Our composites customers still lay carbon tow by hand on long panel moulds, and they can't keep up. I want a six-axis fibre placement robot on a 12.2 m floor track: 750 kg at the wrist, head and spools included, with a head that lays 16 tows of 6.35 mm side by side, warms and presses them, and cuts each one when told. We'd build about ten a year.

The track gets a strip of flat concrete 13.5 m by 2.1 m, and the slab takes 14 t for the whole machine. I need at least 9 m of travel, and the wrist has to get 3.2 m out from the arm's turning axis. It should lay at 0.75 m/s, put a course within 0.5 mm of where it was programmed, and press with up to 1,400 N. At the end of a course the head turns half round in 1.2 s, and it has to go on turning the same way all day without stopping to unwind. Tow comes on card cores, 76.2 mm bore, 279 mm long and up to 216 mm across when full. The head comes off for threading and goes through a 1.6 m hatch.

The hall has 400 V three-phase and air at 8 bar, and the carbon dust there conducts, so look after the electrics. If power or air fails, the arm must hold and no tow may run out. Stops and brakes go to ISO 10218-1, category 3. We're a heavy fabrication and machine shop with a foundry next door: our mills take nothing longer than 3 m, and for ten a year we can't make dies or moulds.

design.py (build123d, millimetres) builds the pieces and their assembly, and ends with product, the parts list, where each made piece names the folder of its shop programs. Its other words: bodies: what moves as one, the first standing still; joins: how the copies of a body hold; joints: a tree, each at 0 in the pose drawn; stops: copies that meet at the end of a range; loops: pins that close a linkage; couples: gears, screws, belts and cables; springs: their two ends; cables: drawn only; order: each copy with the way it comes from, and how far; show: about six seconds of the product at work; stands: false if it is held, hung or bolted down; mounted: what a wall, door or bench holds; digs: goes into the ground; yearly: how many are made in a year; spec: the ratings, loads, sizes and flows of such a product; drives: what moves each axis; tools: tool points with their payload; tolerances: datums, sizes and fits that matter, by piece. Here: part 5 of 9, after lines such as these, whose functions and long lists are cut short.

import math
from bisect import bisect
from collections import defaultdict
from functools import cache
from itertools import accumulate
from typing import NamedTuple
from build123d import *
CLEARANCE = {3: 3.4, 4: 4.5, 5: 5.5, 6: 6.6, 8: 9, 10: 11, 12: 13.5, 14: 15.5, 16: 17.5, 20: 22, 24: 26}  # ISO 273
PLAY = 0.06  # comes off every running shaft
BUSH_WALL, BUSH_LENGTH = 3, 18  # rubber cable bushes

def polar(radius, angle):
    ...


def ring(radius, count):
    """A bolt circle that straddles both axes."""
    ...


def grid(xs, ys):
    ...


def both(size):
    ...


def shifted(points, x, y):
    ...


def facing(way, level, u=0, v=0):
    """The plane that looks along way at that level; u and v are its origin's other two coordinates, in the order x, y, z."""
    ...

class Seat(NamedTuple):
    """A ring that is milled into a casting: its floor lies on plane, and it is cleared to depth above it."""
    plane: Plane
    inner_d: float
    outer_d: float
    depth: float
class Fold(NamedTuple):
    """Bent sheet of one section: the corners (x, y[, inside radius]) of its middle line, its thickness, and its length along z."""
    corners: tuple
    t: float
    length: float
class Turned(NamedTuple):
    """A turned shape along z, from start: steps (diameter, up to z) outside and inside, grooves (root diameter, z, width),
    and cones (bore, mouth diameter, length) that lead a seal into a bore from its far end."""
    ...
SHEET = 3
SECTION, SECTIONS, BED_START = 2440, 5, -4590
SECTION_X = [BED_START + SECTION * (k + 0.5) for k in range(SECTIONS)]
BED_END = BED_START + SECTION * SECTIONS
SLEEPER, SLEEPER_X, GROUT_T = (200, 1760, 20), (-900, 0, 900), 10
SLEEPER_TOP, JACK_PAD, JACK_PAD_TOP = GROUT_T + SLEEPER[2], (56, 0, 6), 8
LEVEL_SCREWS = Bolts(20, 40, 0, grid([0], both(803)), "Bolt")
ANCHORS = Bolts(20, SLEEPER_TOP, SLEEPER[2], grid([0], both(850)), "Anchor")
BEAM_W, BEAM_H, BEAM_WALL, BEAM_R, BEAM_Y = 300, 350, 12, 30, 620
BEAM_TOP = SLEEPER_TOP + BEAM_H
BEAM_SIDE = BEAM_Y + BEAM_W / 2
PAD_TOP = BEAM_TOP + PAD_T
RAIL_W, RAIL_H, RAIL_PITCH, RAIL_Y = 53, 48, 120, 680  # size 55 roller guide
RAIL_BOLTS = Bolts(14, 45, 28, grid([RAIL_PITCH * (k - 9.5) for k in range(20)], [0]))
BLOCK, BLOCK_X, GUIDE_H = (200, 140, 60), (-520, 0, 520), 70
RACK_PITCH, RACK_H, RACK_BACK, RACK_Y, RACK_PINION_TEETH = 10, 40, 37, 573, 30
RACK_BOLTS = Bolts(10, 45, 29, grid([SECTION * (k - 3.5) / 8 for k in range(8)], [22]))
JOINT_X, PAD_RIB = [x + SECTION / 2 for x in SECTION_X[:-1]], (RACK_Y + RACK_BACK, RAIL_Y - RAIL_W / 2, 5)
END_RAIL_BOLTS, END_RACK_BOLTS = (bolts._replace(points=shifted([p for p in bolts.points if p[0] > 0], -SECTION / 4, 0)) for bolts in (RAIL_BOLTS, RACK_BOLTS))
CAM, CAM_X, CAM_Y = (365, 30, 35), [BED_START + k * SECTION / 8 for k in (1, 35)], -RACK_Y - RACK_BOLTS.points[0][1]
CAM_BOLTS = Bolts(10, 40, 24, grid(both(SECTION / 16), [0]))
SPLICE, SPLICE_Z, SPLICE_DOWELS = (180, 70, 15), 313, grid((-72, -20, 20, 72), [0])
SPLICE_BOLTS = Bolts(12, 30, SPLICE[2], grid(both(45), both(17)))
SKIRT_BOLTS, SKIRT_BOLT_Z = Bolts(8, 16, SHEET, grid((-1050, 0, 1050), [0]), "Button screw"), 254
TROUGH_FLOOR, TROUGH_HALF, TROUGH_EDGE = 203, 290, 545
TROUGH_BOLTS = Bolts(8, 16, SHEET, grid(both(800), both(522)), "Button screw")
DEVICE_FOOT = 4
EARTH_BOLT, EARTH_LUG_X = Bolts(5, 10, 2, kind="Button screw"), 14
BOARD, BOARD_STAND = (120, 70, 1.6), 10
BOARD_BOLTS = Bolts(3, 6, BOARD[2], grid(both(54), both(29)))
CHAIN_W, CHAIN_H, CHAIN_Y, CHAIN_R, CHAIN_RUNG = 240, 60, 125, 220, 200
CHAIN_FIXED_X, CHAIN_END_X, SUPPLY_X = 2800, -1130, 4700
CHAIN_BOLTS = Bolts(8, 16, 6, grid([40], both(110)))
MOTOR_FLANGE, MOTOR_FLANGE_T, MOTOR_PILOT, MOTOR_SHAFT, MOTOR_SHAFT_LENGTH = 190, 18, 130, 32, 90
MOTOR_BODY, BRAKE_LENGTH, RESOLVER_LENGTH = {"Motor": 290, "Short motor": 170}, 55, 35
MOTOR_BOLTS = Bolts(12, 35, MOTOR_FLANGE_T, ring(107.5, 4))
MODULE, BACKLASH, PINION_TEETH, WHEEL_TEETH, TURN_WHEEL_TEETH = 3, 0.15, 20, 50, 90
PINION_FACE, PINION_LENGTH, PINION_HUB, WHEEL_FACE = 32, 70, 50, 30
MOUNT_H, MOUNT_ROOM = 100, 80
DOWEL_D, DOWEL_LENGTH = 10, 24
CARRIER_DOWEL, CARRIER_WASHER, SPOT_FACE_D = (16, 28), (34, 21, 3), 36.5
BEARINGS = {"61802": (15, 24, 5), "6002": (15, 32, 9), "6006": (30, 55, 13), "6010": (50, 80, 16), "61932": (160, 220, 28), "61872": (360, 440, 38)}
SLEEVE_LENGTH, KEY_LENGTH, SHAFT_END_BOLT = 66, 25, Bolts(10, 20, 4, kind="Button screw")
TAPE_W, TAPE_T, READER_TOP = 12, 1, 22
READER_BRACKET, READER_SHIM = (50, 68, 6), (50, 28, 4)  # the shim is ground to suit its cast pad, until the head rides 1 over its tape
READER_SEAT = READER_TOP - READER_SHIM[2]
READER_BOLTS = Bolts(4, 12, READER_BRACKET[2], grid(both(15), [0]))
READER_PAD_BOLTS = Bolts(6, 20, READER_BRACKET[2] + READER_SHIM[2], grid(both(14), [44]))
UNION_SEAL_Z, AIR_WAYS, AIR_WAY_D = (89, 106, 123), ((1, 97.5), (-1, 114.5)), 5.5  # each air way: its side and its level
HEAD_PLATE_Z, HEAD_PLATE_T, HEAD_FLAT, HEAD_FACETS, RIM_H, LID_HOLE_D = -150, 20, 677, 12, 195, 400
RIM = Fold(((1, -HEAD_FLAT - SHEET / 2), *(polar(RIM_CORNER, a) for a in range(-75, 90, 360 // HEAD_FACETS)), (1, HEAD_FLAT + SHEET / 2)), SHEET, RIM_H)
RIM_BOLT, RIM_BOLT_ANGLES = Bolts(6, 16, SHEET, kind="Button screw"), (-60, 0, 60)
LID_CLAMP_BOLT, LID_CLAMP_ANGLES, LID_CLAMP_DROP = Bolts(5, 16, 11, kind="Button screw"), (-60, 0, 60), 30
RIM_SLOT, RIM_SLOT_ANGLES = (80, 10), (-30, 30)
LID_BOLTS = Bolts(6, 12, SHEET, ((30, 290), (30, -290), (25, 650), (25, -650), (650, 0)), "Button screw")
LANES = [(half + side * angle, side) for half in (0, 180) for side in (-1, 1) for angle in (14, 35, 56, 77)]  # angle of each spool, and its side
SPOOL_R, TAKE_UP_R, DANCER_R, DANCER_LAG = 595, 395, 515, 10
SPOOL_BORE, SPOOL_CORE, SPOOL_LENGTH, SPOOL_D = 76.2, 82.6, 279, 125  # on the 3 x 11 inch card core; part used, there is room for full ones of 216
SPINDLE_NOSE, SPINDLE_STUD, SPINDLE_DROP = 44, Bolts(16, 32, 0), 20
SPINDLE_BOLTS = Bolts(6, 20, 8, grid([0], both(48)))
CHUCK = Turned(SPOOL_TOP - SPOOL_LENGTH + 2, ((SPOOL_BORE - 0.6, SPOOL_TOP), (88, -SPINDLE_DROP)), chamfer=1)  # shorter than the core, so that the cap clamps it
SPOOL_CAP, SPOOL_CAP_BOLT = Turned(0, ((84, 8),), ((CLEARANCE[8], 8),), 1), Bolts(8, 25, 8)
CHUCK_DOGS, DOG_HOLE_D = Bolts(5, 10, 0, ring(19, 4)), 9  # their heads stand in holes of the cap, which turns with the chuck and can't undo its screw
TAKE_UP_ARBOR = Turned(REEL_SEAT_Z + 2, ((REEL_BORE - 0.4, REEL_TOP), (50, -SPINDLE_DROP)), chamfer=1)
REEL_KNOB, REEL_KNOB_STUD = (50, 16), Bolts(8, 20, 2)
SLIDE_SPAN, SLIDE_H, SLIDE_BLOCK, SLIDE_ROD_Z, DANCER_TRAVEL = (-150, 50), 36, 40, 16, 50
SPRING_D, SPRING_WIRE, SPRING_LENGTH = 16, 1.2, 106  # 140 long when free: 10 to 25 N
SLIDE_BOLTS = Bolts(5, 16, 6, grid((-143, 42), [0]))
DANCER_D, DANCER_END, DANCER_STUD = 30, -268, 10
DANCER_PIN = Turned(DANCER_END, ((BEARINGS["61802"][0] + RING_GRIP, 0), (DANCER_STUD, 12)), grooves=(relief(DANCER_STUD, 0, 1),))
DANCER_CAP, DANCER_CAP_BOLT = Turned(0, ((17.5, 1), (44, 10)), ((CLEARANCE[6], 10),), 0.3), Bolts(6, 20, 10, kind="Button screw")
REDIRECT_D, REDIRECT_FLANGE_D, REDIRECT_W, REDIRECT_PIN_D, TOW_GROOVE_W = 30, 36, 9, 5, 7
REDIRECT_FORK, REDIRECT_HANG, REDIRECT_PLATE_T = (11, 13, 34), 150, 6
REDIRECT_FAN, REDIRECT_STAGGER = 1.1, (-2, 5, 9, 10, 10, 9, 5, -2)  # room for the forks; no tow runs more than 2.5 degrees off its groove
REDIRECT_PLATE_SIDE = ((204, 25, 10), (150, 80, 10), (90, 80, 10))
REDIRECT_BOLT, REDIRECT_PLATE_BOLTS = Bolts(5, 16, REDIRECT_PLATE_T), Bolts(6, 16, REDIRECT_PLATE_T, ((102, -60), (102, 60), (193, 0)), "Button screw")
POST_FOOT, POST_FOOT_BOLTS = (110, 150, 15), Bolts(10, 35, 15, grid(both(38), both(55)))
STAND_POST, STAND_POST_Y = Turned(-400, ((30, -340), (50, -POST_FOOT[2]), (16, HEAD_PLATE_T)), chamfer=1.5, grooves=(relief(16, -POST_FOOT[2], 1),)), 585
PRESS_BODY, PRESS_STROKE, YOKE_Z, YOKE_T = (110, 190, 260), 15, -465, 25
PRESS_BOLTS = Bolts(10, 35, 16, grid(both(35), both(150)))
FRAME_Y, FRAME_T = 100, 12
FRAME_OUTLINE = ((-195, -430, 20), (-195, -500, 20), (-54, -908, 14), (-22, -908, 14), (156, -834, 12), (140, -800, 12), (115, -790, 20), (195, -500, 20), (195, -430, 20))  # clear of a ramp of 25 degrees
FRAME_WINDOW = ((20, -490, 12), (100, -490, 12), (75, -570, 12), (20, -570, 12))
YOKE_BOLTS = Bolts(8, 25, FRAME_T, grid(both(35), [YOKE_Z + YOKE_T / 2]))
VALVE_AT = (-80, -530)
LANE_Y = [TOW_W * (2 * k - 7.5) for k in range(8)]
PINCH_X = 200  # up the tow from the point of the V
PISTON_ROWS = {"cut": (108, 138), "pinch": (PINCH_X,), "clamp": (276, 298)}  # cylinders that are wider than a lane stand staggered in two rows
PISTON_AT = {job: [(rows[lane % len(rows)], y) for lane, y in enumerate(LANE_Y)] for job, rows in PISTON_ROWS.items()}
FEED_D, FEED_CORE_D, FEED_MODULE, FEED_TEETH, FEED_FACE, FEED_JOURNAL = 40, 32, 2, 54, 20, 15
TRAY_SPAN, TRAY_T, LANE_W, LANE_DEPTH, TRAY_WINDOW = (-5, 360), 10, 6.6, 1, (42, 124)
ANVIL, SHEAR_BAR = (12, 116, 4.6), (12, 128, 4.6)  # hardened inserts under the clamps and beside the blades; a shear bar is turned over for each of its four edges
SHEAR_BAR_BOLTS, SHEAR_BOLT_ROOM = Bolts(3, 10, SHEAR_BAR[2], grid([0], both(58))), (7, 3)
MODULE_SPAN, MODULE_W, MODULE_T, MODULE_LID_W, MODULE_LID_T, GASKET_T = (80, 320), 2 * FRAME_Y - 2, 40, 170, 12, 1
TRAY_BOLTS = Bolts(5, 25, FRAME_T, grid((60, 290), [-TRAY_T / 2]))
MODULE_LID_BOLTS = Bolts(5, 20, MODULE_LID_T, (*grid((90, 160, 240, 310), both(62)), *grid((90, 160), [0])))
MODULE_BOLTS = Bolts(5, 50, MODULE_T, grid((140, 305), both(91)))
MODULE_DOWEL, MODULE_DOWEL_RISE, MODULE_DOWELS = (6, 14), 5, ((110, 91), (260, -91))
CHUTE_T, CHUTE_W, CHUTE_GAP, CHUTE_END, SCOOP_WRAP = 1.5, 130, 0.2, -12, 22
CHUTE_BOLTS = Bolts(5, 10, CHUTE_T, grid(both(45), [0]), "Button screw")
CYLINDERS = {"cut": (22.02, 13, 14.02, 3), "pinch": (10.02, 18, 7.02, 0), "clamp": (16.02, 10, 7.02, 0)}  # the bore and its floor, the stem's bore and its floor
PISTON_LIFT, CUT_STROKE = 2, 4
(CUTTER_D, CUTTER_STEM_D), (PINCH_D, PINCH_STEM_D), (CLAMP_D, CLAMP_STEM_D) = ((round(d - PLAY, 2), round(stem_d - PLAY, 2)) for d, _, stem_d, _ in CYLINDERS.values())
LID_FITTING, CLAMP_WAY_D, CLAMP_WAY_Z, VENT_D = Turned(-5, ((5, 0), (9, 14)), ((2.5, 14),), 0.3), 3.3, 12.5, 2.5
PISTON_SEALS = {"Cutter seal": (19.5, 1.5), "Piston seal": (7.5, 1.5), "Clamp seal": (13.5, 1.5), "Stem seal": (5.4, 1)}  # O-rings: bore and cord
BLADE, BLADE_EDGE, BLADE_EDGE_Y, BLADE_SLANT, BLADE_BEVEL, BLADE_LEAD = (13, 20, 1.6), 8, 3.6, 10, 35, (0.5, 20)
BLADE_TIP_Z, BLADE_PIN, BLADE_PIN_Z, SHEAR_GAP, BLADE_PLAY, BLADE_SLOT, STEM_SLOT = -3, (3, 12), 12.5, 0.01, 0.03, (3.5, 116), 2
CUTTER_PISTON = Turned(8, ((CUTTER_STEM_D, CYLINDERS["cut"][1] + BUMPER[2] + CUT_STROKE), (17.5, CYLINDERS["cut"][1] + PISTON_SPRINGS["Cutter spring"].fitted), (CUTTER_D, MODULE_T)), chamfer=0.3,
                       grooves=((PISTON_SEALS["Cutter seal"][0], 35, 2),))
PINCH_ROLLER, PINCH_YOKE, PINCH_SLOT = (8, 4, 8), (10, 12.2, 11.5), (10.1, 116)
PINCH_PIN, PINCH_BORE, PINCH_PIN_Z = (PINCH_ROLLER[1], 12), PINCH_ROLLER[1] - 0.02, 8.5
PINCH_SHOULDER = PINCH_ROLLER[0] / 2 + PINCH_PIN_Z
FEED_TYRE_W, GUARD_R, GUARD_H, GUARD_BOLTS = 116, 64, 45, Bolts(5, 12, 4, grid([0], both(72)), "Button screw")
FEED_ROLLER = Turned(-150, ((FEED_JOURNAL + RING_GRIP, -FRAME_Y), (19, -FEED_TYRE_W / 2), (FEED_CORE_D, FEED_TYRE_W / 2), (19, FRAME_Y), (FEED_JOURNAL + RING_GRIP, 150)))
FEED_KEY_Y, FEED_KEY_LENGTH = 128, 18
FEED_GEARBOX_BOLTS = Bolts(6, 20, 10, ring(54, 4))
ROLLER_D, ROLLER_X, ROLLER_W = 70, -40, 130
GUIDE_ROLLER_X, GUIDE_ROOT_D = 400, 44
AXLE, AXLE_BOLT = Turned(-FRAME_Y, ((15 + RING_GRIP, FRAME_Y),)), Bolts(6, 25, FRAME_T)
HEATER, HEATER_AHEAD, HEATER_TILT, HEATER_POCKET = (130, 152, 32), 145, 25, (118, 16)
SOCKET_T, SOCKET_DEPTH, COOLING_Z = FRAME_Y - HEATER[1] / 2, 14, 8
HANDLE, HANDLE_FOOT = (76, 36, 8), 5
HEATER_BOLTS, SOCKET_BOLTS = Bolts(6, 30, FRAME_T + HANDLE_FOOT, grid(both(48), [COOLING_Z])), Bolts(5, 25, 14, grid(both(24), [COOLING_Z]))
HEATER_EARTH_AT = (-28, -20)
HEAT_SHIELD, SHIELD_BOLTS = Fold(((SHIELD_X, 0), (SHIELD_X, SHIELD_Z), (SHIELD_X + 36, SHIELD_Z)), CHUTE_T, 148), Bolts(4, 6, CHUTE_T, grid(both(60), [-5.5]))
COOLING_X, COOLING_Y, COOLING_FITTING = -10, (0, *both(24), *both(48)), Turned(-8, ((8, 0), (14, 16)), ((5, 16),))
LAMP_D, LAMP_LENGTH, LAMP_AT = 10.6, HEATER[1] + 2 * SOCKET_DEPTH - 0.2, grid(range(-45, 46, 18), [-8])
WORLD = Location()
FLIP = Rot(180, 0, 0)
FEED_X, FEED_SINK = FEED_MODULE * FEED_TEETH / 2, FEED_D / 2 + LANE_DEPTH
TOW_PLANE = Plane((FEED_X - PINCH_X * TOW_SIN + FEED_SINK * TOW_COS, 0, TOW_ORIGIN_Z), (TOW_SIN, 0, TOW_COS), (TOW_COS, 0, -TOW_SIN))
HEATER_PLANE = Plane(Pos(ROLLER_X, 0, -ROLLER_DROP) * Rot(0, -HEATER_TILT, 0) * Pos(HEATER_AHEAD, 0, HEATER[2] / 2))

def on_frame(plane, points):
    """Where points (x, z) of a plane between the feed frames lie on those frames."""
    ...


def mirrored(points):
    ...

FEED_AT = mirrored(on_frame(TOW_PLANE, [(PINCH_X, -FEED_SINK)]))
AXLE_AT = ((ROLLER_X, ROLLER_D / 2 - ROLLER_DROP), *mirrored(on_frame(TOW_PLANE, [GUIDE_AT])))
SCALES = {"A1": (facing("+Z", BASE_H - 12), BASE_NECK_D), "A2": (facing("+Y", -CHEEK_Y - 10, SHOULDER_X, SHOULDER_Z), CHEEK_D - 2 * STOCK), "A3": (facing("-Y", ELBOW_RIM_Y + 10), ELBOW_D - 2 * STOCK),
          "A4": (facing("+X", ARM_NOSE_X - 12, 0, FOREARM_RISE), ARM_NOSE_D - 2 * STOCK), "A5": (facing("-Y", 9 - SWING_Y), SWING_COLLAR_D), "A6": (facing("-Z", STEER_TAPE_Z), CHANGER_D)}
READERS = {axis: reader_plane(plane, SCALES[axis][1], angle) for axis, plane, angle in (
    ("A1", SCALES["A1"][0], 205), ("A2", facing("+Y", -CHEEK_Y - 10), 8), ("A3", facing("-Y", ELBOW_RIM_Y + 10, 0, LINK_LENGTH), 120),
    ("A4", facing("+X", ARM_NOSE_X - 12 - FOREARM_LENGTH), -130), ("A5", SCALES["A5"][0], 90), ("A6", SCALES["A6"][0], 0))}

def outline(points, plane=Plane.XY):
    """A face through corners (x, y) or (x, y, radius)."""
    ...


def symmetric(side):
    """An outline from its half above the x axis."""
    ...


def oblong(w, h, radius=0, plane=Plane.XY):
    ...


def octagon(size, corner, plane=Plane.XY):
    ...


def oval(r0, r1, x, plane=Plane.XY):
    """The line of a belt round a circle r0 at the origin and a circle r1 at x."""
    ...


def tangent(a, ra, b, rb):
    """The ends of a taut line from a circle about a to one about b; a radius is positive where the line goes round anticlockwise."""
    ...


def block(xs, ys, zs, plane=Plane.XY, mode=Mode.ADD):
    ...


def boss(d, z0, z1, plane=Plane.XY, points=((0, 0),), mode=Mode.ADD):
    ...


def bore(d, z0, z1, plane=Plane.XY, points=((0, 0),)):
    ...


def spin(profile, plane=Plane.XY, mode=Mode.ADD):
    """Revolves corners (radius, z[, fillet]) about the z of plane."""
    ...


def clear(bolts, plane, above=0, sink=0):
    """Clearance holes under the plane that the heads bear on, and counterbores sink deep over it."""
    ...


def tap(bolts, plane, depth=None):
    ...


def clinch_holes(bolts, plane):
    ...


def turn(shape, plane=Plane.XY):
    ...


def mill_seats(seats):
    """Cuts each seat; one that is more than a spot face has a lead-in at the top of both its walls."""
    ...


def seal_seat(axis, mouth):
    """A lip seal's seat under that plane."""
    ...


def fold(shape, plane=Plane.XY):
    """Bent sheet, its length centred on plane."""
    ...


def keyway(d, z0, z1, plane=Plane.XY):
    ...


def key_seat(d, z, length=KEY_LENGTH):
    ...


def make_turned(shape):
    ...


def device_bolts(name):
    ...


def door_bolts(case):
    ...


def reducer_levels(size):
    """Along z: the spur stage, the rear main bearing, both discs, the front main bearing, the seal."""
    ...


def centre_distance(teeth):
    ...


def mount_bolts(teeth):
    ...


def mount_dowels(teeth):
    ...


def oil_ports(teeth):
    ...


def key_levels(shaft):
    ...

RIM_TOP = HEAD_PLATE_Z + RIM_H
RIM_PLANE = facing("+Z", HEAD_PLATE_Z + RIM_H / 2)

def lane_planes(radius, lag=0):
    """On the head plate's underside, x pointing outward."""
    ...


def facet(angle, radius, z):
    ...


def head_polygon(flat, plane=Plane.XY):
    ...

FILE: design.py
def make_head_rim():
    outside = HEAD_FLAT + SHEET
    with BuildPart() as rim:
        fold(RIM, RIM_PLANE)
        for angle in RIM_BOLT_ANGLES:
            clear(RIM_BOLT, facet(angle, outside, HEAD_PLATE_Z + HEAD_PLATE_T / 2))
        for angle in LID_CLAMP_ANGLES:
            clinch_holes(LID_CLAMP_BOLT, facet(angle, outside, RIM_TOP - LID_CLAMP_DROP))
        for angle in RIM_SLOT_ANGLES:
            extrude(oblong(RIM_SLOT[1], RIM_SLOT[0], 4, facet(angle, outside, RIM_PLANE.origin.Z)), -SHEET, mode=Mode.SUBTRACT)
    return rim.part


def make_head_lid():
    with BuildPart() as lid:
        extrude(head_polygon(HEAD_FLAT + SHEET), SHEET)
        bore(LID_HOLE_D, 0, SHEET)
        split(bisect_by=facing("+X", 2))
        clear(LID_BOLTS, facing("+Z", SHEET))
    return lid.part


def make_lid_clamp():
    top = LID_CLAMP_DROP + SHEET
    with BuildPart() as clamp:
        extrude(outline([(-22, 0), (top, 0), (top, -18), (top + 4, -18), (top + 4, LID_CLAMP_BOLT.grip, 6), (-22, LID_CLAMP_BOLT.grip, 4)], facing("+X", -13)), 26)
        clear(LID_CLAMP_BOLT, facing("+Z", LID_CLAMP_BOLT.grip))
    return clamp.part


SPOOL_BRAKE, TAKE_UP_MOTOR = (76, 120), (56, 95)  # diameter, and height over the plate's underside
BRAKE_VALVE_X, BRAKE_VALVE = -50, (30, 36, 50)


def make_spindle_case(d, top):
    with BuildPart() as case:
        extrude(oblong(30, 116, 14, facing("+Z", HEAD_PLATE_T)), SPINDLE_BOLTS.grip)
        turn(Turned(-12, ((SPINDLE_NOSE, HEAD_PLATE_T), (d, top)), chamfer=1))
        if (d, top) == SPOOL_BRAKE:
            extrude(oblong(*BRAKE_VALVE[:2], 3, facing("+Z", top, BRAKE_VALVE_X)), -BRAKE_VALVE[2])
        spin([(0, -12), (12.03, -12), (12.03, 45), (d / 2 - 6, 45), (d / 2 - 6, top - 20), (0, top - 20)], mode=Mode.SUBTRACT)
        clear(SPINDLE_BOLTS, facing("+Z", HEAD_PLATE_T + SPINDLE_BOLTS.grip))
    return case.part


def make_spindle_shaft(d, top):
    return make_turned(Turned(-SPINDLE_DROP - SPINDLE_STUD.length, ((SPINDLE_STUD.d, -SPINDLE_DROP), (24, 45.1), (d - 14, top - 20.1))))


def make_chuck():
    with BuildPart() as chuck:
        turn(CHUCK)
        tap(SPINDLE_STUD, facing("+Z", -SPINDLE_DROP))
        for bolts in (SPOOL_CAP_BOLT, CHUCK_DOGS):
            tap(bolts, facing("-Z", CHUCK.start))
    return chuck.part


def make_spool_cap():
    with BuildPart() as cap:
        turn(SPOOL_CAP)
        bore(DOG_HOLE_D, 0, SPOOL_CAP_BOLT.grip, points=CHUCK_DOGS.points)
    return cap.part


def make_spool():
    inner, core = SPOOL_BORE / 2, SPOOL_CORE / 2
    with BuildPart() as spool:
        spin([(inner, 0), (core, 0), (core, 10), (SPOOL_D / 2, 16), (SPOOL_D / 2, SPOOL_LENGTH - 16), (core, SPOOL_LENGTH - 10), (core, SPOOL_LENGTH), (inner, SPOOL_LENGTH)])
    return spool.part


def make_take_up_arbor():
    with BuildPart() as arbor:
        turn(TAKE_UP_ARBOR)
        tap(SPINDLE_STUD, facing("+Z", -SPINDLE_DROP))
        tap(REEL_KNOB_STUD, facing("-Z", TAKE_UP_ARBOR.start))
    return arbor.part


def make_reel_knob():
    (d, h), grips = REEL_KNOB, 12
    with BuildPart() as knob:
        turn(Turned(-REEL_KNOB_STUD.length, ((REEL_KNOB_STUD.d, 0), (d, h))))
        bore(7, 0, h, points=ring(d / 2 + 2, grips))
    return knob.part


def make_post_foot():
    with BuildPart() as foot:
        extrude(oblong(*POST_FOOT[:2], 10), POST_FOOT[2])
        bore(CLEARANCE[STAND_POST.outside[-1][0]], 0, POST_FOOT[2])
        clear(POST_FOOT_BOLTS, facing("+Z", POST_FOOT[2]))
    return foot.part

SPRING_SEAT_X = -SLIDE_BLOCK / 2 - SPRING_LENGTH


def make_dancer_rail():
    rod = facing("+X", 0, 0, SLIDE_ROD_Z)
    with BuildPart() as rail:
        block(SLIDE_SPAN, both(12), (0, SLIDE_BOLTS.grip))
        for x in (SPRING_SEAT_X - 10, SLIDE_BLOCK / 2):
            block((x, x + 10), both(12), (0, SLIDE_ROD_Z + 10))
        boss(6, SPRING_SEAT_X, SLIDE_BLOCK / 2, rod)
        boss(12.5, SPRING_SEAT_X, -SLIDE_BLOCK / 2 - DANCER_TRAVEL, rod)
        clear(SLIDE_BOLTS, facing("+Z", SLIDE_BOLTS.grip))
    return rail.part


def make_dancer_block():
    with BuildPart() as piece:
        block(both(SLIDE_BLOCK / 2), both(16), (1, SLIDE_H))
        block(both(SLIDE_BLOCK), both(12.03), (0, SLIDE_BOLTS.grip + 0.03), mode=Mode.SUBTRACT)
        bore(6 + PLAY, *both(SLIDE_BLOCK), facing("+X", 0, 0, SLIDE_ROD_Z))
        bore(DANCER_STUD, SLIDE_H - 13, SLIDE_H)
    return piece.part


def make_dancer_pin():
    with BuildPart() as pin:
        turn(DANCER_PIN)
        tap(DANCER_CAP_BOLT, facing("-Z", DANCER_END))
    return pin.part


REDIRECT_PLATE_Z = HEAD_PLATE_Z - REDIRECT_HANG - REDIRECT_PLATE_T
TOW_D = 0.8


def redirects(sign):
    """For each lane of the front (1) or rear (-1) side: its spool's index, and its pulley's plane, with x toward the dancer."""
    dancers = lane_planes(DANCER_R, DANCER_LAG)
    spools = sorted((k for k, plane in enumerate(dancers) if plane.origin.X * sign > 0), key=lambda k: -sign * dancers[k].origin.Y)
    pulleys = []
    for k, y, stagger in zip(spools, LANE_Y, REDIRECT_STAGGER):
        drop = Vector(AXLE_AT[1][0] + GUIDE_ROOT_D / 2 + stagger, -y * REDIRECT_FAN) * sign
        start, _ = tangent(tuple(dancers[k].origin)[:2], LANES[k][1] * (DANCER_D + TOW_D) / 2, tuple(drop)[:2], 0)
        outward = (Vector(*start) - drop).normalized()
        pulleys.append((k, Plane(drop + outward * REDIRECT_D / 2 + Vector(0, 0, REDIRECT_PLATE_Z - REDIRECT_FORK[2]), outward, (0, 0, 1))))
    return pulleys


def make_redirect_plate():
    top = facing("+Z", REDIRECT_PLATE_T)
    with BuildPart() as plate:
        extrude(outline(symmetric(REDIRECT_PLATE_SIDE)), REDIRECT_PLATE_T)
        clear(REDIRECT_PLATE_BOLTS, top)
        clear(REDIRECT_BOLT._replace(points=[tuple(plane.origin)[:2] for _, plane in redirects(1)]), top)
    return plate.part


def make_redirect_fork():
    length, w, h = REDIRECT_FORK
    with BuildPart() as fork:
        extrude(outline([(-length / 2, -length / 2, 5), (length / 2, -length / 2, 5), (length / 2, h), (-length / 2, h)], facing("-Y", w / 2)), w)
        block(both(length), both(REDIRECT_W / 2 + 0.2), both(REDIRECT_FLANGE_D / 2 + 2), mode=Mode.SUBTRACT)
        boss(REDIRECT_PIN_D - PLAY, *both(w / 2), Plane.XZ)
        tap(REDIRECT_BOLT, facing("+Z", h))
    return fork.part


def make_redirect_pulley():
    half, groove = REDIRECT_W / 2, TOW_GROOVE_W / 2
    with BuildPart() as pulley:
        spin(symmetric(((REDIRECT_D / 2, groove), (REDIRECT_FLANGE_D / 2, groove + 0.4), (REDIRECT_FLANGE_D / 2, half), (REDIRECT_PIN_D / 2, half))))
    return pulley.part


# ---------------------------------------------------------------- head: cut, clamp and feed unit

PRESS_PISTON_Z, PRESS_RODS = -290, grid([0], both(68))


def make_press_cylinder():
    w, length, h = PRESS_BODY
    with BuildPart() as cylinder:
        extrude(oblong(w, 330, 10, facing("+Z", HEAD_PLATE_Z)), -PRESS_BOLTS.grip)
        extrude(oblong(w - 2, length, 10, facing("+Z", HEAD_PLATE_Z)), -h)
        bore(25 + PLAY, HEAD_PLATE_Z - h, HEAD_PLATE_Z - 40, points=PRESS_RODS)
        bore(20 + PLAY, HEAD_PLATE_Z - h, PRESS_PISTON_Z)
        bore(63 + PLAY, PRESS_PISTON_Z - 10 - PRESS_STROKE, PRESS_PISTON_Z + 10 + PRESS_STROKE)
        clear(PRESS_BOLTS, facing("+Z", HEAD_PLATE_Z))
    return cylinder.part


def make_press_ram():
    with BuildPart() as ram:
        block(both(PRESS_BODY[0] / 2), both(FRAME_Y), (YOKE_Z, YOKE_Z + YOKE_T))
        boss(25, YOKE_Z, HEAD_PLATE_Z - 70, points=PRESS_RODS)
        boss(20, YOKE_Z, PRESS_PISTON_Z)
        boss(63, PRESS_PISTON_Z - 10, PRESS_PISTON_Z + 10)
        for y in (-FRAME_Y, FRAME_Y - YOKE_BOLTS.depth):
            tap(YOKE_BOLTS, facing("-Y", y))
    return ram.part


FRAME_BOLTS = {"trays": TRAY_BOLTS._replace(points=mirrored(on_frame(TOW_PLANE, TRAY_BOLTS.points))), "axles": AXLE_BOLT._replace(points=AXLE_AT),
               "heater": HEATER_BOLTS._replace(points=on_frame(HEATER_PLANE, HEATER_BOLTS.points))}
FEED_SEATS = [Seat(facing("+Z", 0, *at), 0, BEARINGS["6002"][1], FRAME_T) for at in FEED_AT]


def make_feed_frame():
    top = facing("+Z", FRAME_T)
    with BuildPart() as frame:
        extrude(outline(FRAME_OUTLINE), FRAME_T)
        extrude(outline(FRAME_WINDOW), FRAME_T, mode=Mode.SUBTRACT)
        mill_seats(FEED_SEATS)
        for bolts in (YOKE_BOLTS, *FRAME_BOLTS.values()):
            clear(bolts, top)
        tap(FEED_GEARBOX_BOLTS, facing("+Z", FRAME_T, *FEED_AT[0]), FRAME_T)
        tap(device_bolts("Valve island"), facing("+Z", FRAME_T, *VALVE_AT), FRAME_T)
        tap(GUARD_BOLTS, facing("+Z", FRAME_T, 0, FEED_AT[0][1]), FRAME_T)
    return frame.part


def make_gear_guard():
    start, ear = facing("+Z", 0, -FEED_X), GUARD_BOLTS.points[1][1]
    with BuildPart() as guard:
        extrude(oval(GUARD_R, GUARD_R, 2 * FEED_X, start), GUARD_H)
        fillet(guard.edges().group_by(Axis.Z)[-1], 2 * SHEET)
        extrude(oblong(24, 2 * ear + 16, 8), GUARD_BOLTS.grip)
        with BuildPart(mode=Mode.SUBTRACT) as room:
            extrude(oval(GUARD_R - SHEET, GUARD_R - SHEET, 2 * FEED_X, start), GUARD_H - SHEET)
            fillet(room.edges().group_by(Axis.Z)[-1], SHEET)
        clear(GUARD_BOLTS, facing("+Z", GUARD_BOLTS.grip))
    return guard.part


def tray_window():
    return oblong(*TRAY_WINDOW, 6, facing("+Z", 0, PINCH_X))


ANVIL_SEATS = [facing("+Z", -LANE_DEPTH - ANVIL[2], x) for x in PISTON_ROWS["clamp"]]
SHEAR_SEATS = [facing("+Z", -LANE_DEPTH - SHEAR_BAR[2], x + BLADE[2] / 2 + SHEAR_GAP + SHEAR_BAR[0] / 2) for x in PISTON_ROWS["cut"]]


def anvil_pocket(seat):
    return oblong(ANVIL[0] + 0.4, ANVIL[1] + 0.4, 5, seat)


def cross_slot(size, x):
    width, length = size
    return oval(width / 2, width / 2, length, Plane((x, -length / 2, 0), (0, 1, 0), (0, 0, 1)))


def shear_pocket(seat):
    """A shear bar's pocket, whose downstream wall backs the blades' legs, and the slot along that wall that the dust falls through. The bar is pushed up to the blades, and screwed down."""
    wall, far = -SHEAR_BAR[0] / 2 - SHEAR_GAP - BLADE[2] - BLADE_PLAY, SHEAR_BAR[0] / 2 + 0.2
    return oblong(far - wall, SHEAR_BAR[1] + 0.4, 5, Plane(seat.location * Pos((wall + far) / 2, 0))), cross_slot(BLADE_SLOT, seat.origin.X + wall + BLADE_SLOT[0] / 2)


def make_anvil():
    with BuildPart() as anvil:
        extrude(oblong(*ANVIL[:2], 5), ANVIL[2])
    return anvil.part


def make_shear_bar(width=SHEAR_BAR[0]):
    with BuildPart() as bar:
        extrude(oblong(width, SHEAR_BAR[1], 5), SHEAR_BAR[2])
        clear(SHEAR_BAR_BOLTS, facing("+Z", SHEAR_BAR[2]))
    return bar.part


def make_guide_tray():
    with BuildPart() as tray:
        block(TRAY_SPAN, both(FRAME_Y), (-TRAY_T, 0))
        for y in LANE_Y:
            block(TRAY_SPAN, (y - LANE_W / 2, y + LANE_W / 2), (-LANE_DEPTH, 0), mode=Mode.SUBTRACT)
        extrude(tray_window(), -TRAY_T, mode=Mode.SUBTRACT)
        for seat in ANVIL_SEATS:
            extrude(anvil_pocket(seat), TRAY_T, mode=Mode.SUBTRACT)
        for seat in SHEAR_SEATS:
            pocket, slot = shear_pocket(seat)
            extrude(pocket, TRAY_T, mode=Mode.SUBTRACT)
            extrude(slot, -TRAY_T, mode=Mode.SUBTRACT)
            tap(SHEAR_BAR_BOLTS, seat)
        tap(MODULE_BOLTS, Plane.XY, TRAY_T)
        bore(MODULE_DOWEL[0] - 0.02, -TRAY_T, 0, points=MODULE_DOWELS)
        side_taps(TRAY_BOLTS)
    return tray.part


def side_taps(bolts, half=FRAME_Y):
    """Tapped holes in both sides of a piece that stands between the feed frames."""
    for y in (-half, half - bolts.depth):
        tap(bolts, facing("-Y", y))


def module_slots(job):
    """The slots across a module's underside for the blades or the yokes, each with its depth."""
    size, depth = (BLADE_SLOT, CYLINDERS["cut"][3] + 0.5) if job == "cut" else (PINCH_SLOT, PISTON_LIFT + PINCH_SHOULDER + 0.5)
    return [(cross_slot(size, x), depth) for x in PISTON_ROWS[job]]


CHUTE_SEAT = facing("-X", MODULE_SPAN[0], 0, MODULE_T / 2)
CLAMP_PORTS = [facing("+X", MODULE_SPAN[1], y, CLAMP_WAY_Z) for y in LANE_Y]  # the air comes in under the clamps' pistons


def make_tow_module():
    with BuildPart() as module:
        block(MODULE_SPAN, both(MODULE_W / 2), (0, MODULE_T))
        for job, (d, floor, stem_d, stem_floor) in CYLINDERS.items():
            mill_seats(Seat(facing("+Z", floor, *at), 0, d, MODULE_T - floor) for at in PISTON_AT[job])
            bore(stem_d, stem_floor, floor, points=PISTON_AT[job])
        for slot, depth in module_slots("cut") + module_slots("pinch"):
            extrude(slot, depth, mode=Mode.SUBTRACT)
        bore(SHEAR_BOLT_ROOM[0], 0, SHEAR_BOLT_ROOM[1], points=[point for seat in SHEAR_SEATS for point in shifted(SHEAR_BAR_BOLTS.points, seat.origin.X, 0)])
        for port, (x, _) in zip(CLAMP_PORTS, PISTON_AT["clamp"]):
            bore(CLAMP_WAY_D, x - MODULE_SPAN[1], 0, port)
            bore(LID_FITTING.outside[0][0], LID_FITTING.start - 2, 0, port)
        clear(MODULE_BOLTS, facing("+Z", MODULE_T))
        bore(MODULE_DOWEL[0] + 0.02, 0, MODULE_DOWEL_RISE + 3, points=MODULE_DOWELS)
        tap(MODULE_LID_BOLTS, facing("+Z", MODULE_T))
        tap(CHUTE_BOLTS, CHUTE_SEAT)
    return module.part


def chute_fold(scoop):
    """A chute roofs the lanes from its module to the compaction roller. The front one, the scoop, goes on round the roller and turns all the tows into the nip."""
    x, z = MODULE_SPAN[0] - CHUTE_T / 2, CHUTE_GAP + CHUTE_T / 2
    roller = TOW_PLANE.to_local_coords(Vector(ROLLER_X, 0, AXLE_AT[0][1]))
    radius = round(CHUTE_GAP - roller.Z)
    leg = radius * math.tan(math.radians(SCOOP_WRAP / 2))
    corner = round(roller.X - leg)
    end = ((corner, z, radius), shifted([polar(leg + 2, 180 + SCOOP_WRAP)], corner, z)[0]) if scoop else ((CHUTE_END, z),)
    return Fold(((x, MODULE_T - 8), (x, z), *end), CHUTE_T, CHUTE_W)


def make_chute(scoop):
    with BuildPart() as chute:
        fold(chute_fold(scoop), Plane.XZ)
        clear(CHUTE_BOLTS, CHUTE_SEAT.offset(CHUTE_T))
    return chute.part


def yoke_gap():
    return oblong(3 * PINCH_YOKE[0], PINCH_ROLLER[2] + 0.2, 4, facing("+Z", PINCH_PIN_Z - PINCH_ROLLER[0] / 2 - 0.5))


def make_pinch_yoke():
    length, w, h = PINCH_YOKE
    with BuildPart() as yoke:
        extrude(oblong(length, w, 0.5), h)
        extrude(yoke_gap(), h, mode=Mode.SUBTRACT)
        bore(PINCH_BORE, 0, h)
        bore(PINCH_BORE, *both(w), facing("+Y", 0, 0, PINCH_PIN_Z))
    return yoke.part


def make_module_lid(t, ports):
    """The lid, or the gasket under it."""
    with BuildPart() as lid:
        block(MODULE_SPAN, both(MODULE_LID_W / 2), (0, t))
        for job, d in ports.items():
            bore(d, 0, t, points=PISTON_AT[job])
        clear(MODULE_LID_BOLTS, facing("+Z", t))
    return lid.part


def make_piston_seal(name):
    bore_d, cord = PISTON_SEALS[name]
    with BuildPart() as seal:
        with BuildSketch(Plane.XZ), Locations(((bore_d + cord) / 2, 0)):
            RegularPolygon(cord / 2, 8)
        revolve()
    return seal.part


def make_cutter_piston():
    with BuildPart() as cutter:
        turn(CUTTER_PISTON)
        block(both(STEM_SLOT / 2), both(CUTTER_D), (0, BLADE_TIP_Z + BLADE[1]), mode=Mode.SUBTRACT)
        bore(BLADE_PIN[0] - 0.02, *both(CUTTER_D), facing("+X", 0, 0, BLADE_PIN_Z))
    return cutter.part


BLADE_EDGE_ENDS = ((-BLADE_EDGE / 2, BLADE_EDGE_Y), (BLADE_EDGE / 2, BLADE_EDGE_Y + BLADE_EDGE * math.tan(math.radians(BLADE_SLANT))))


def make_blade(ground=True):
    """It lies on the face that runs along the shear bar; y runs up from the tips of its legs."""
    (w, h, t), (low, high), (lead, lead_angle) = BLADE, BLADE_EDGE_ENDS, BLADE_LEAD
    with BuildPart() as blade:
        extrude(outline([(-w / 2, 0), (low[0], 0), low, high, (high[0], 0), (w / 2, 0), (w / 2, h), (-w / 2, h)]), t)
        bore(BLADE_PIN[0] + 0.2, 0, t, points=[(0, BLADE_PIN_Z - BLADE_TIP_Z)])
        if ground:
            along_edge = Plane(Pos(*low) * Rot(0, 0, BLADE_SLANT) * Plane.YZ.location)
            extrude(outline([(0, 0), (t / math.tan(math.radians(BLADE_BEVEL)), t), (0, t)], along_edge), math.dist(low, high), mode=Mode.SUBTRACT)
            for face, land in ((0, lead), (t, t - lead)):
                extrude(outline([(0, face), (lead / math.tan(math.radians(lead_angle)), face), (0, land)], Plane.YZ), w, both=True, mode=Mode.SUBTRACT)
    return blade.part


def make_feed_roller():
    with BuildPart() as roller:
        turn(FEED_ROLLER)
        for z in both(FEED_KEY_Y):
            key_seat(FEED_JOURNAL, z, FEED_KEY_LENGTH)
    return roller.part


FEED_MOTOR_AXIS = facing("+X", 0, 0, 60)


def make_feed_gearbox():
    with BuildPart() as gearbox:
        extrude(oblong(96, 96, 10), FEED_GEARBOX_BOLTS.grip)
        turn(Turned(0, ((88, 110),), chamfer=3))
        boss(60, 0, 100, FEED_MOTOR_AXIS)
        extrude(octagon(84, 8, FEED_MOTOR_AXIS.offset(100)), 25)
        spin([(0, 0), (15.03, 0), (15.03, 45), (32, 45), (32, 75), (0, 75)], mode=Mode.SUBTRACT)
        clear(FEED_GEARBOX_BOLTS, facing("+Z", FEED_GEARBOX_BOLTS.grip))
    return gearbox.part


def make_feed_motor():
    with BuildPart() as motor:
        extrude(octagon(82, 14, FEED_MOTOR_AXIS.offset(125)), 130)
        boss(70, 255, 280, FEED_MOTOR_AXIS)
    return motor.part


def make_feed_quill():
    with BuildPart() as quill:
        turn(Turned(2, ((30, 45.1), (62, 74.9))))
        bore(FEED_JOURNAL, 0, 40)
        keyway(FEED_JOURNAL, 0, 40)
    return quill.part


def make_axle():
    with BuildPart() as axle:
        turn(AXLE)
        tap(AXLE_BOLT, facing("+Z", FRAME_Y))
        tap(AXLE_BOLT, facing("-Z", -FRAME_Y))
    return axle.part


def reflector_pocket():
    return oblong(HEATER_POCKET[0], HEATER[1] + 24, 9, facing("+Z", -HEATER[2] / 2))


HEATER_TERMINAL = Plane((30, 0, HEATER[2] / 2), (0, 1, 0), (0, 0, 1))
# The air comes in by the middle bore, spreads in the gallery, and leaves forward by the others, away from the nip.
GALLERY_MOUTHS = [facing(way, y, COOLING_X, COOLING_Z) for way, y in zip(("-Y", "+Y"), both(HEATER[1] / 2))]
COOLING_MOUTHS = [facing("+X", HEATER[0] / 2, y, COOLING_Z) for y in COOLING_Y]


def make_heat_shield():
    with BuildPart() as shield:
        fold(HEAT_SHIELD, Plane.XZ)
        clear(SHIELD_BOLTS, facing("+X", HEATER[0] / 2 + CHUTE_T))
    return shield.part


def make_handle():
    (length, h, d), (_, (reach, _)) = HANDLE, HEATER_BOLTS.points
    with BuildPart() as handle:
        fold(Fold([(side * (length - d) / 2, z) for side, z in ((-1, 0), (-1, h - d / 2), (1, h - d / 2), (1, 0))], d, d), Plane.XZ)
        for x in both(reach - 5):
            extrude(oblong(28, 14, 5, facing("+Z", 0, x)), HANDLE_FOOT)
        bore(CLEARANCE[HEATER_BOLTS.d], 0, HANDLE_FOOT, points=grid(both(reach), [0]))
    return handle.part


def make_lamp_socket():
    w, _, h = HEATER
    with BuildPart() as piece:
        extrude(oblong(w, h, 3), SOCKET_T)
        bore(LAMP_D, 0, SOCKET_DEPTH, points=LAMP_AT)
        clear(SOCKET_BOLTS, facing("+Z", SOCKET_BOLTS.grip), sink=SOCKET_T)
        tap(HEATER_BOLTS, facing("+Z", SOCKET_T))
    return piece.part


def make_reflector():
    w, length, h = HEATER
    with BuildPart() as reflector:
        Box(w, length, h)
        extrude(reflector_pocket(), HEATER_POCKET[1], mode=Mode.SUBTRACT)
        bore(CLEARANCE[6], -length, 0, GALLERY_MOUTHS[0])
        for mouth in COOLING_MOUTHS:
            bore(AIR_WAY_D, COOLING_X - w / 2, 0, mouth)
        for mouth in (*GALLERY_MOUTHS, COOLING_MOUTHS[0]):
            bore(COOLING_FITTING.outside[0][0], COOLING_FITTING.start - 3, 0, mouth)
        side_taps(SOCKET_BOLTS, length / 2)
        tap(SHIELD_BOLTS, facing("+X", w / 2))
        tap(device_bolts("Heater terminal"), HEATER_TERMINAL)
        tap(EARTH_BOLT, facing("+Z", h / 2, *HEATER_EARTH_AT))
    return reflector.part


# ---------------------------------------------------------------- assembly: where each copy goes, what holds it, and in which order

PLACES, BODIES = defaultdict(list), defaultdict(list)
JOINS, JOINTS, COUPLES, DRIVES, STOPS, SPRINGS, SCREWS = [], [], [], [], [], [], {}
MOTORS = defaultdict(list)  # for each axis, the back faces of its stators
UP, DOWN = (0, 0, 1), (0, 0, -1)


def on(frame, plane):
    return frame * plane.location


def point(frame, *at):
    return [round(v, 3) for v in (frame * Pos(*at)).position] if at else [round(v, 3) for v in frame.position]


def way(frame, direction=UP):
    return [round(v, 8) for v in ((frame * Pos(*direction)).position - frame.position).normalized()]


def fit(piece, body_name, *places):
    """Adds copies of a piece to a body, and gives their names."""
    names = [f"{piece}-{len(PLACES[piece]) + k + 1}" for k in range(len(places))]
    PLACES[piece] += places
    BODIES[body_name] += names
    return names


def join(kind, copies, others):
    """Joins each copy to its partner, or all of them to one."""
    JOINS.extend([a, b, kind] for a, b in zip(copies, others * len(copies)))


def put(copies, frame=WORLD, direction=UP, travel=0):
    return [{"put": copies, **({"from": way(frame, direction), "travel": travel} if travel else {})}]


def lead(copies, *moves):
    return [{"put": copies, "path": [list(move) for move in moves]}]


def wind(copies):
    """Tapes are wound on. An endless belt is laid on slack and then tensioned"""
    return [{"put": copies, "in_place": "wound"}]


def group(name, steps, frame=WORLD, direction=UP, travel=0):
    return [{"group": name, "steps": steps}, *put([f"@{name}"], frame, direction, travel)]


def screw(bolts, body_name, *frames, travel=0, aside=None):
    """Drives a set of screws at each frame, whose z = 0 is the face under their heads. aside: where they are brought from, if not along their axis."""
    name = f"{bolts.kind} M{bolts.d}x{bolts.length}"
    SCREWS[name] = bolts
    copies = fit(name, body_name, *(frame * Pos(x, y) for frame in frames for x, y in bolts.points))
    travel = travel or bolts.length + 2
    return lead(copies, Vector(way(frames[0])) * travel, aside) if aside else put(copies, frames[0], UP, travel)


def hinge(name, fixed, moving, frame, **more):
    JOINTS.append({"name": name, "type": "hinge", "on": fixed, "moves": moving, "at": point(frame), "axis": way(frame), **more})


def slide(name, fixed, moving, frame, direction, span, **more):
    JOINTS.append({"name": name, "type": "slide", "on": fixed, "moves": moving, "at": point(frame), "axis": way(frame, direction), "range": list(span), **more})


def couple(follows, drive, ratio, follower, driver, **more):
    COUPLES.append({"follows": follows, "drive": drive, "between": [follower[0], driver[0]], **({"ratio": ratio} if ratio else {}), **more})


def drive(joint, fixed, moving, rated, peak, speed, **more):
    DRIVES.append({"joint": joint, "by": [fixed[0], moving[0]], "rated": rated, "peak": peak, "speed": speed, **more})


def pressed(piece, body_name, place, shaft):
    hub = fit(piece, body_name, place)
    join("press", hub, shaft)
    return hub


def dowels(piece, body_name, frame, points, seat):
    """Presses pins into seat until their lower ends stand at frame."""
    pins = fit(piece, body_name, *(frame * Pos(x, y) for x, y in points))
    join("press", pins, seat)
    return put(pins, frame, UP, 35)


def clinch(bolts, body_name, frame, sheet, reach=0):
    """Presses nuts into the back of the sheet whose face is at frame; reach: how far they are brought in along its y."""
    nuts = [nut for x, y in bolts.points for nut in pressed(f"Clinch nut M{bolts.d}", body_name, frame * Pos(x, y, -SHEET) * FLIP, [sheet])]
    return lead(nuts, Vector(way(frame, DOWN)) * 8, Vector(way(frame, (0, 1, 0))) * reach) if reach else put(nuts, frame, DOWN, 8)


def bush(port_d, body_name, frame, wall):
    return put(pressed(f"Cable bush {port_d}", body_name, frame, wall), frame, UP, BUSH_LENGTH + 5)


def earth_stud(sheet):
    frame = EARTHS[sheet]
    stud = fit("Earth stud", "carriage", frame)
    join("weld", stud, [sheet])
    return put(stud, frame, UP, 10)


def earth_lug(body_name, frame):
    return put(fit("Earth lug", body_name, frame), frame, UP, 10) + screw(EARTH_BOLT, body_name, frame * Pos(0, 0, EARTH_BOLT.grip))


def device(name, body_name, frame, travel=300):
    return put(fit(name, body_name, frame), frame, UP, travel) + screw(device_bolts(name), body_name, frame * Pos(0, 0, DEVICE_FOOT), travel=travel)


def sensor_board(body_name, frame):
    spacers = fit("Board spacer", body_name, *(frame * Pos(x, y) for x, y in BOARD_BOLTS.points))
    board = fit("Sensor board", body_name, frame * Pos(0, 0, BOARD_STAND))
    return put(spacers, frame, UP, 220) + put(board, frame, UP, 220) + screw(BOARD_BOLTS, body_name, frame * Pos(0, 0, BOARD_STAND + BOARD[2]))


def bearing(size, frame, shaft_body, shaft, seat_body, seat):
    """Without a shaft to be pressed on, the inner ring floats on its journal."""
    inner, outer = fit(f"Bearing {size} inner", shaft_body, frame), fit(f"Bearing {size} outer", seat_body, frame)
    join("press", inner, shaft)
    join("glue", outer, seat)
    return inner + outer


def sprung_slide(name, piece, fixed, frame, seat, length, travel):
    """A rail, and the block that a spring of that length pushes from seat to the rail's end."""
    rail, carrier, spring = fit(f"{piece} rail", fixed, frame), fit(f"{piece} block", name, frame), fit(f"{piece} spring", fixed, seat)
    slide(name, fixed, name, frame, (-1, 0, 0), (0, travel))
    SPRINGS.append({"copy": spring[0], "from": [fixed, point(seat)], "to": [name, point(seat, 0, 0, length)]})
    STOPS.extend({"joint": name, "at": end, "between": carrier + rail} for end in (0, travel))
    return rail + carrier + spring


def case_ends(case, frame):
    """The places of an enclosure's floor and roof."""
    return [frame * Pos(0, y, (case.depth - SHEET) / 2) * Rot(-90, 0, 0) for y in (-case.h / 2, case.h / 2 - SHEET)]


def enclosure(name, ends, case, body_name, frame):
    wrap = fit(name, body_name, frame)
    floor, roof = (fit(end, body_name, place) for end, place in zip(ends, case_ends(case, frame)))
    join("weld", floor + roof, wrap)
    return put(wrap) + clinch(door_bolts(case), body_name, frame * Pos(0, 0, case.depth - SHEET), *wrap, reach=case.h) + put(floor, frame, (0, -1, 0), 20) + put(roof, frame, (0, 1, 0), 20)


def door(name, case, body_name, frame):
    return put(fit(name, body_name, frame * Pos(0, 0, case.depth - SHEET)), frame, UP, 20) + screw(door_bolts(case), body_name, frame * Pos(0, 0, case.depth))


def motor(axis, body_name, frame, spun):
    """A servo motor whose rotor, at spun, is a body of its own. Gives that body, and stator, rotor, brake and resolver."""
    size = "Short motor" if axis in ("track", "A4", "A5") else "Motor"
    back = frame * Pos(0, 0, -MOTOR_BODY[size])
    MOTORS[axis].append(back)
    name = f"{axis} motor {len(MOTORS[axis])}"
    hinge(name, body_name, name, frame)
    return name, fit(f"{size} stator", body_name, frame) + fit(f"{size} rotor", name, spun) + fit(f"{size} brake", body_name, back) + fit(f"{size} resolver", body_name, back * Pos(0, 0, -BRAKE_LENGTH))


# rated and peak torque at the joint, and speed: 50 and 150 Nm a motor (30 and 90 a short one), through the ratio, at 85 per cent, or what the reducer and its bolts bear.
# At full reach A2 is asked 67 kNm, of which the counterbalance carries 40.
RATINGS = {"A1": (24800, 60000, 58), "A2": (31800, 77000, 50), "A3": (31800, 43000, 50), "A4": (7700, 15000, 60), "A5": (7500, 13000, 60)}


def geared_motor(axis, body_name, mount, side, wheel, wheel_joint, teeth=WHEEL_TEETH, upper=False):
    """A motor with its pinion on one side of a mount; upper turns the pinion round, to meet the upper of two wheels."""
    frame = mount * Pos(side * centre_distance(teeth), 0, MOUNT_H) * Rot(0, 180, 0)
    spun = frame * Rot(0, 0, 180 / PINION_TEETH)
    name, parts = motor(axis, body_name, frame, spun)
    pinion = fit("Pinion", name, spun * (Pos(0, 0, MOTOR_SHAFT_LENGTH - PINION_LENGTH) if upper else Pos(0, 0, MOTOR_SHAFT_LENGTH) * FLIP))
    join("press", pinion, parts[1:2])
    couple(name, wheel_joint, teeth / PINION_TEETH, pinion, wheel)
    if len(MOTORS[axis]) == 1:
        drive(axis, parts[:1], parts[1:2], *RATINGS[axis], brake=True, **({"with": "A4"} if axis == "A5" else {}))
    return group(name, put(parts) + put(pinion, frame, UP, 80), mount, UP, 95) + screw(MOTOR_BOLTS, body_name, frame * FLIP * Pos(0, 0, MOTOR_FLANGE_T))


def screw_plugs(body_name, frame, mouths):
    return [step for mouth in mouths for step in put(fit("Screw plug", body_name, on(frame, mouth)), on(frame, mouth), UP, 40)]


def motor_mount(piece, body_name, frame, seat, teeth=WHEEL_TEETH):
    pinning, mount = dowels("Dowel", body_name, frame * Pos(0, 0, -DOWEL_LENGTH / 2), mount_dowels(teeth), seat), fit(piece, body_name, frame)
    plugged = put(mount) + screw_plugs(body_name, frame, oil_ports(teeth))
    return mount, pinning + group(f"plugged {mount[0].lower()}", plugged, frame, UP, 110) + screw(mount_bolts(teeth), body_name, frame * Pos(0, 0, MOUNT_H))


def reducer(axis, name, size, ring_body, frame, carrier_body, carrier_frame, sense):
    """A cycloidal reducer. Gives its pin ring, its input shaft, all its parts, and the step that dowels its carrier."""
    levels = reducer_levels(size)
    case, shaft = fit(f"{name} pin ring", ring_body, frame), fit(f"{name} input", f"{axis} input", frame)
    carrier = fit(f"{name} carrier", carrier_body, carrier_frame)
    inside = fit(f"{name} disc", carrier_body, *(carrier_frame * Pos(0, 0, levels[k][0]) for k in (2, 3)))
    inside += fit(f"{name} main bearing", ring_body, *(frame * Pos(0, 0, levels[k][0]) for k in (1, 4))) + fit(f"{name} lip seal", ring_body, frame * Pos(0, 0, levels[5][0]))
    if size.bore:
        inside += fit(f"{name} inner lip seal", carrier_body, carrier_frame * Pos(0, 0, levels[5][0]))
    hinge(f"{axis} input", ring_body, f"{axis} input", frame * FLIP)
    couple(f"{axis} input", axis, sense * size.ratio, shaft, carrier, unit=True)
    pinning = dowels("Carrier dowel", carrier_body, carrier_frame * Pos(0, 0, size.length - CARRIER_DOWEL[1] / 2), size.dowels, carrier)
    return case, shaft, case + shaft + carrier + inside, pinning


def carrier_screws(size, body_name, frame, travel=0):
    bolts = size.carrier_bolts
    washers = fit("Carrier washer", body_name, *(frame * Pos(x, y, -CARRIER_WASHER[2]) for x, y in bolts.points))
    return put(washers, frame, UP, travel or bolts.length + 2) + screw(bolts, body_name, frame, travel=travel)


def oil_seal(axis, body_name, mouth, seat):
    """Presses a lip seal in under the mouth of its seat."""
    return put(pressed(f"Oil seal {axis}", body_name, on(mouth, seal_seat(axis, Plane.XY).plane), seat), mouth, UP, 80)


def keys(shape, body_name, frame, shaft):
    return [pressed(f"Key {shape.outside[0][0]:.0f}", body_name, frame * Pos(0, 0, z), shaft) for z in key_levels(shape)]


def shaft_end(body_name, frame):
    return put(fit("Shaft washer", body_name, frame), frame, UP, 20) + screw(SHAFT_END_BOLT, body_name, frame * Pos(0, 0, SHAFT_END_BOLT.grip))


def scale(axis, body_name, frame, seat):
    tape = fit(f"Scale {axis}", body_name, on(frame, SCALES[axis][0]))
    join("glue", tape, seat)
    return wind(tape)


def read_head(axis, body_name, frame):
    place = on(frame, READERS[axis])
    heads = place * Pos(0, 0, READER_TOP + READER_BRACKET[2])
    steps = put(fit("Read head", body_name, place)) + put(fit("Reader bracket", body_name, place * Pos(0, 0, READER_TOP)), place, UP, 20) + screw(READER_BOLTS, body_name, heads)
    return put(fit("Reader shim", body_name, place * Pos(0, 0, READER_SEAT)), place, UP, 20) + group(f"{axis} read head", steps, place, UP, 40) + screw(READER_PAD_BOLTS, body_name, heads)

def build_bed():
    sides, sections = (WORLD, Rot(0, 0, 180)), [Pos(x, 0, 0) for x in SECTION_X]
    feet = [at * Pos(x, 0, 0) for at in sections for x in SLEEPER_X]
    steps = put(fit("Jack pad", "bed", *(foot * Pos(x, y, JACK_PAD_TOP - JACK_PAD[2]) for foot in feet for x, y in LEVEL_SCREWS.points)))
    for k, at in enumerate(sections):
        sleepers = fit("Sleeper", "bed", *(at * Pos(x, 0, GROUT_T) for x in SLEEPER_X))
        beams, pads = (fit(piece, "bed", *(at * side for side in sides)) for piece in ("Beam", "Rail pad"))
        for beam in beams:
            join("weld", sleepers, [beam])
        join("weld", pads, beams)
        welding = put(sleepers) + put(beams, travel=20) + put(pads, travel=20)
        if k in (0, SECTIONS - 1):
            end = Pos(BED_END, 0, 0) if k else Pos(BED_START, 0, 0) * sides[1]
            plates = fit("End plate", "bed", *(on(end, facing("+X", 0, y)) for y in both(BEAM_Y)))
            join("weld", plates, beams[::-1] if k else beams)
            welding += put(plates, end, (1, 0, 0), 20)
        welding += screw(LEVEL_SCREWS, "bed", *(at * Pos(x, 0, JACK_PAD_TOP + LEVEL_SCREWS.length) for x in SLEEPER_X))
        steps += group(f"bed section {k + 1}", welding, travel=600)
    steps += screw(ANCHORS, "bed", *(foot * Pos(0, 0, SLEEPER_TOP) for foot in feet)) + [{"put": fit("Grout", "bed", *feet), "in_place": "poured"}]
    for n, side in enumerate(sides, 1):
        splices = [on(at * Pos(SECTION / 2, 0, 0) * side, facing("+Y", BEAM_SIDE, 0, SPLICE_Z)) for at in sections[:-1]]
        steps += put(fit("Splice plate", "bed", *splices), splices[0], UP, 20) + screw(SPLICE_BOLTS, "bed", *(at * Pos(0, 0, SPLICE[2]) for at in splices))
        for k, at in enumerate(splices):  # reamed together once the sections are in line
            for ahead in (0, 1):
                points = [p for p in SPLICE_DOWELS if ((at * Pos(*p)).position.X > JOINT_X[k]) == ahead]
                steps += dowels("Dowel", "bed", at * Pos(0, 0, -BEAM_WALL), points, [f"Beam-{2 * (k + ahead) + n}"])
        steps += put(fit("Skirt", "bed", *(at * side for at in sections)), side, (0, 1, 0), 150)
        steps += screw(SKIRT_BOLTS, "bed", *(on(at * side, facing("+Y", BEAM_SIDE + SHEET, 0, SKIRT_BOLT_Z)) for at in sections))
    for at in sections:
        trough = fit("Trough", "bed", at)
        if abs(at.position.X - CHAIN_FIXED_X) < SECTION / 2:
            nuts = [step for y in both(CHAIN_Y) for step in clinch(CHAIN_BOLTS, "bed", Pos(CHAIN_FIXED_X, y, TROUGH_FLOOR), *trough)]
            steps += group("trough with nuts", put(trough) + nuts, travel=250)
        else:
            steps += put(trough, travel=250)
    steps += screw(TROUGH_BOLTS, "bed", *(at * Pos(0, 0, BEAM_TOP + SHEET) for at in sections))
    for k, x in enumerate((BED_START + SECTION / 4, *JOINT_X, BED_END - SECTION / 4)):
        rail, rail_bolts, rack, rack_bolts = ("Rail", RAIL_BOLTS, "Rack", RACK_BOLTS) if x in JOINT_X else ("End rail", END_RAIL_BOLTS, "End rack", END_RACK_BOLTS)
        for piece, bolts, places in ((rail, rail_bolts, [Pos(x, y, PAD_TOP) * sides[k == SECTIONS] for y in both(RAIL_Y)]), (rack, rack_bolts, [Pos(x, RACK_Y, PAD_TOP)])):
            steps += put(fit(piece, "bed", *places), travel=60) + screw(bolts, "bed", *(place * Pos(0, 0, bolts.grip) for place in places))
        for block_x in BLOCK_X * (abs(x) < SECTION / 2):  # the blocks slide on over the open end of this rail
            steps += lead(fit("Guide block", "carriage", *(Pos(block_x, y, PAD_TOP) for y in both(RAIL_Y))), (x + SECTION / 2 + BLOCK[0] - block_x, 0, 0), (0, 0, 200))
    cams = [Pos(x, CAM_Y, PAD_TOP) for x in CAM_X]
    steps += put(fit("Switch cam", "bed", *cams), travel=60) + screw(CAM_BOLTS, "bed", *(place * Pos(0, 0, CAM_BOLTS.grip) for place in cams))
    return steps
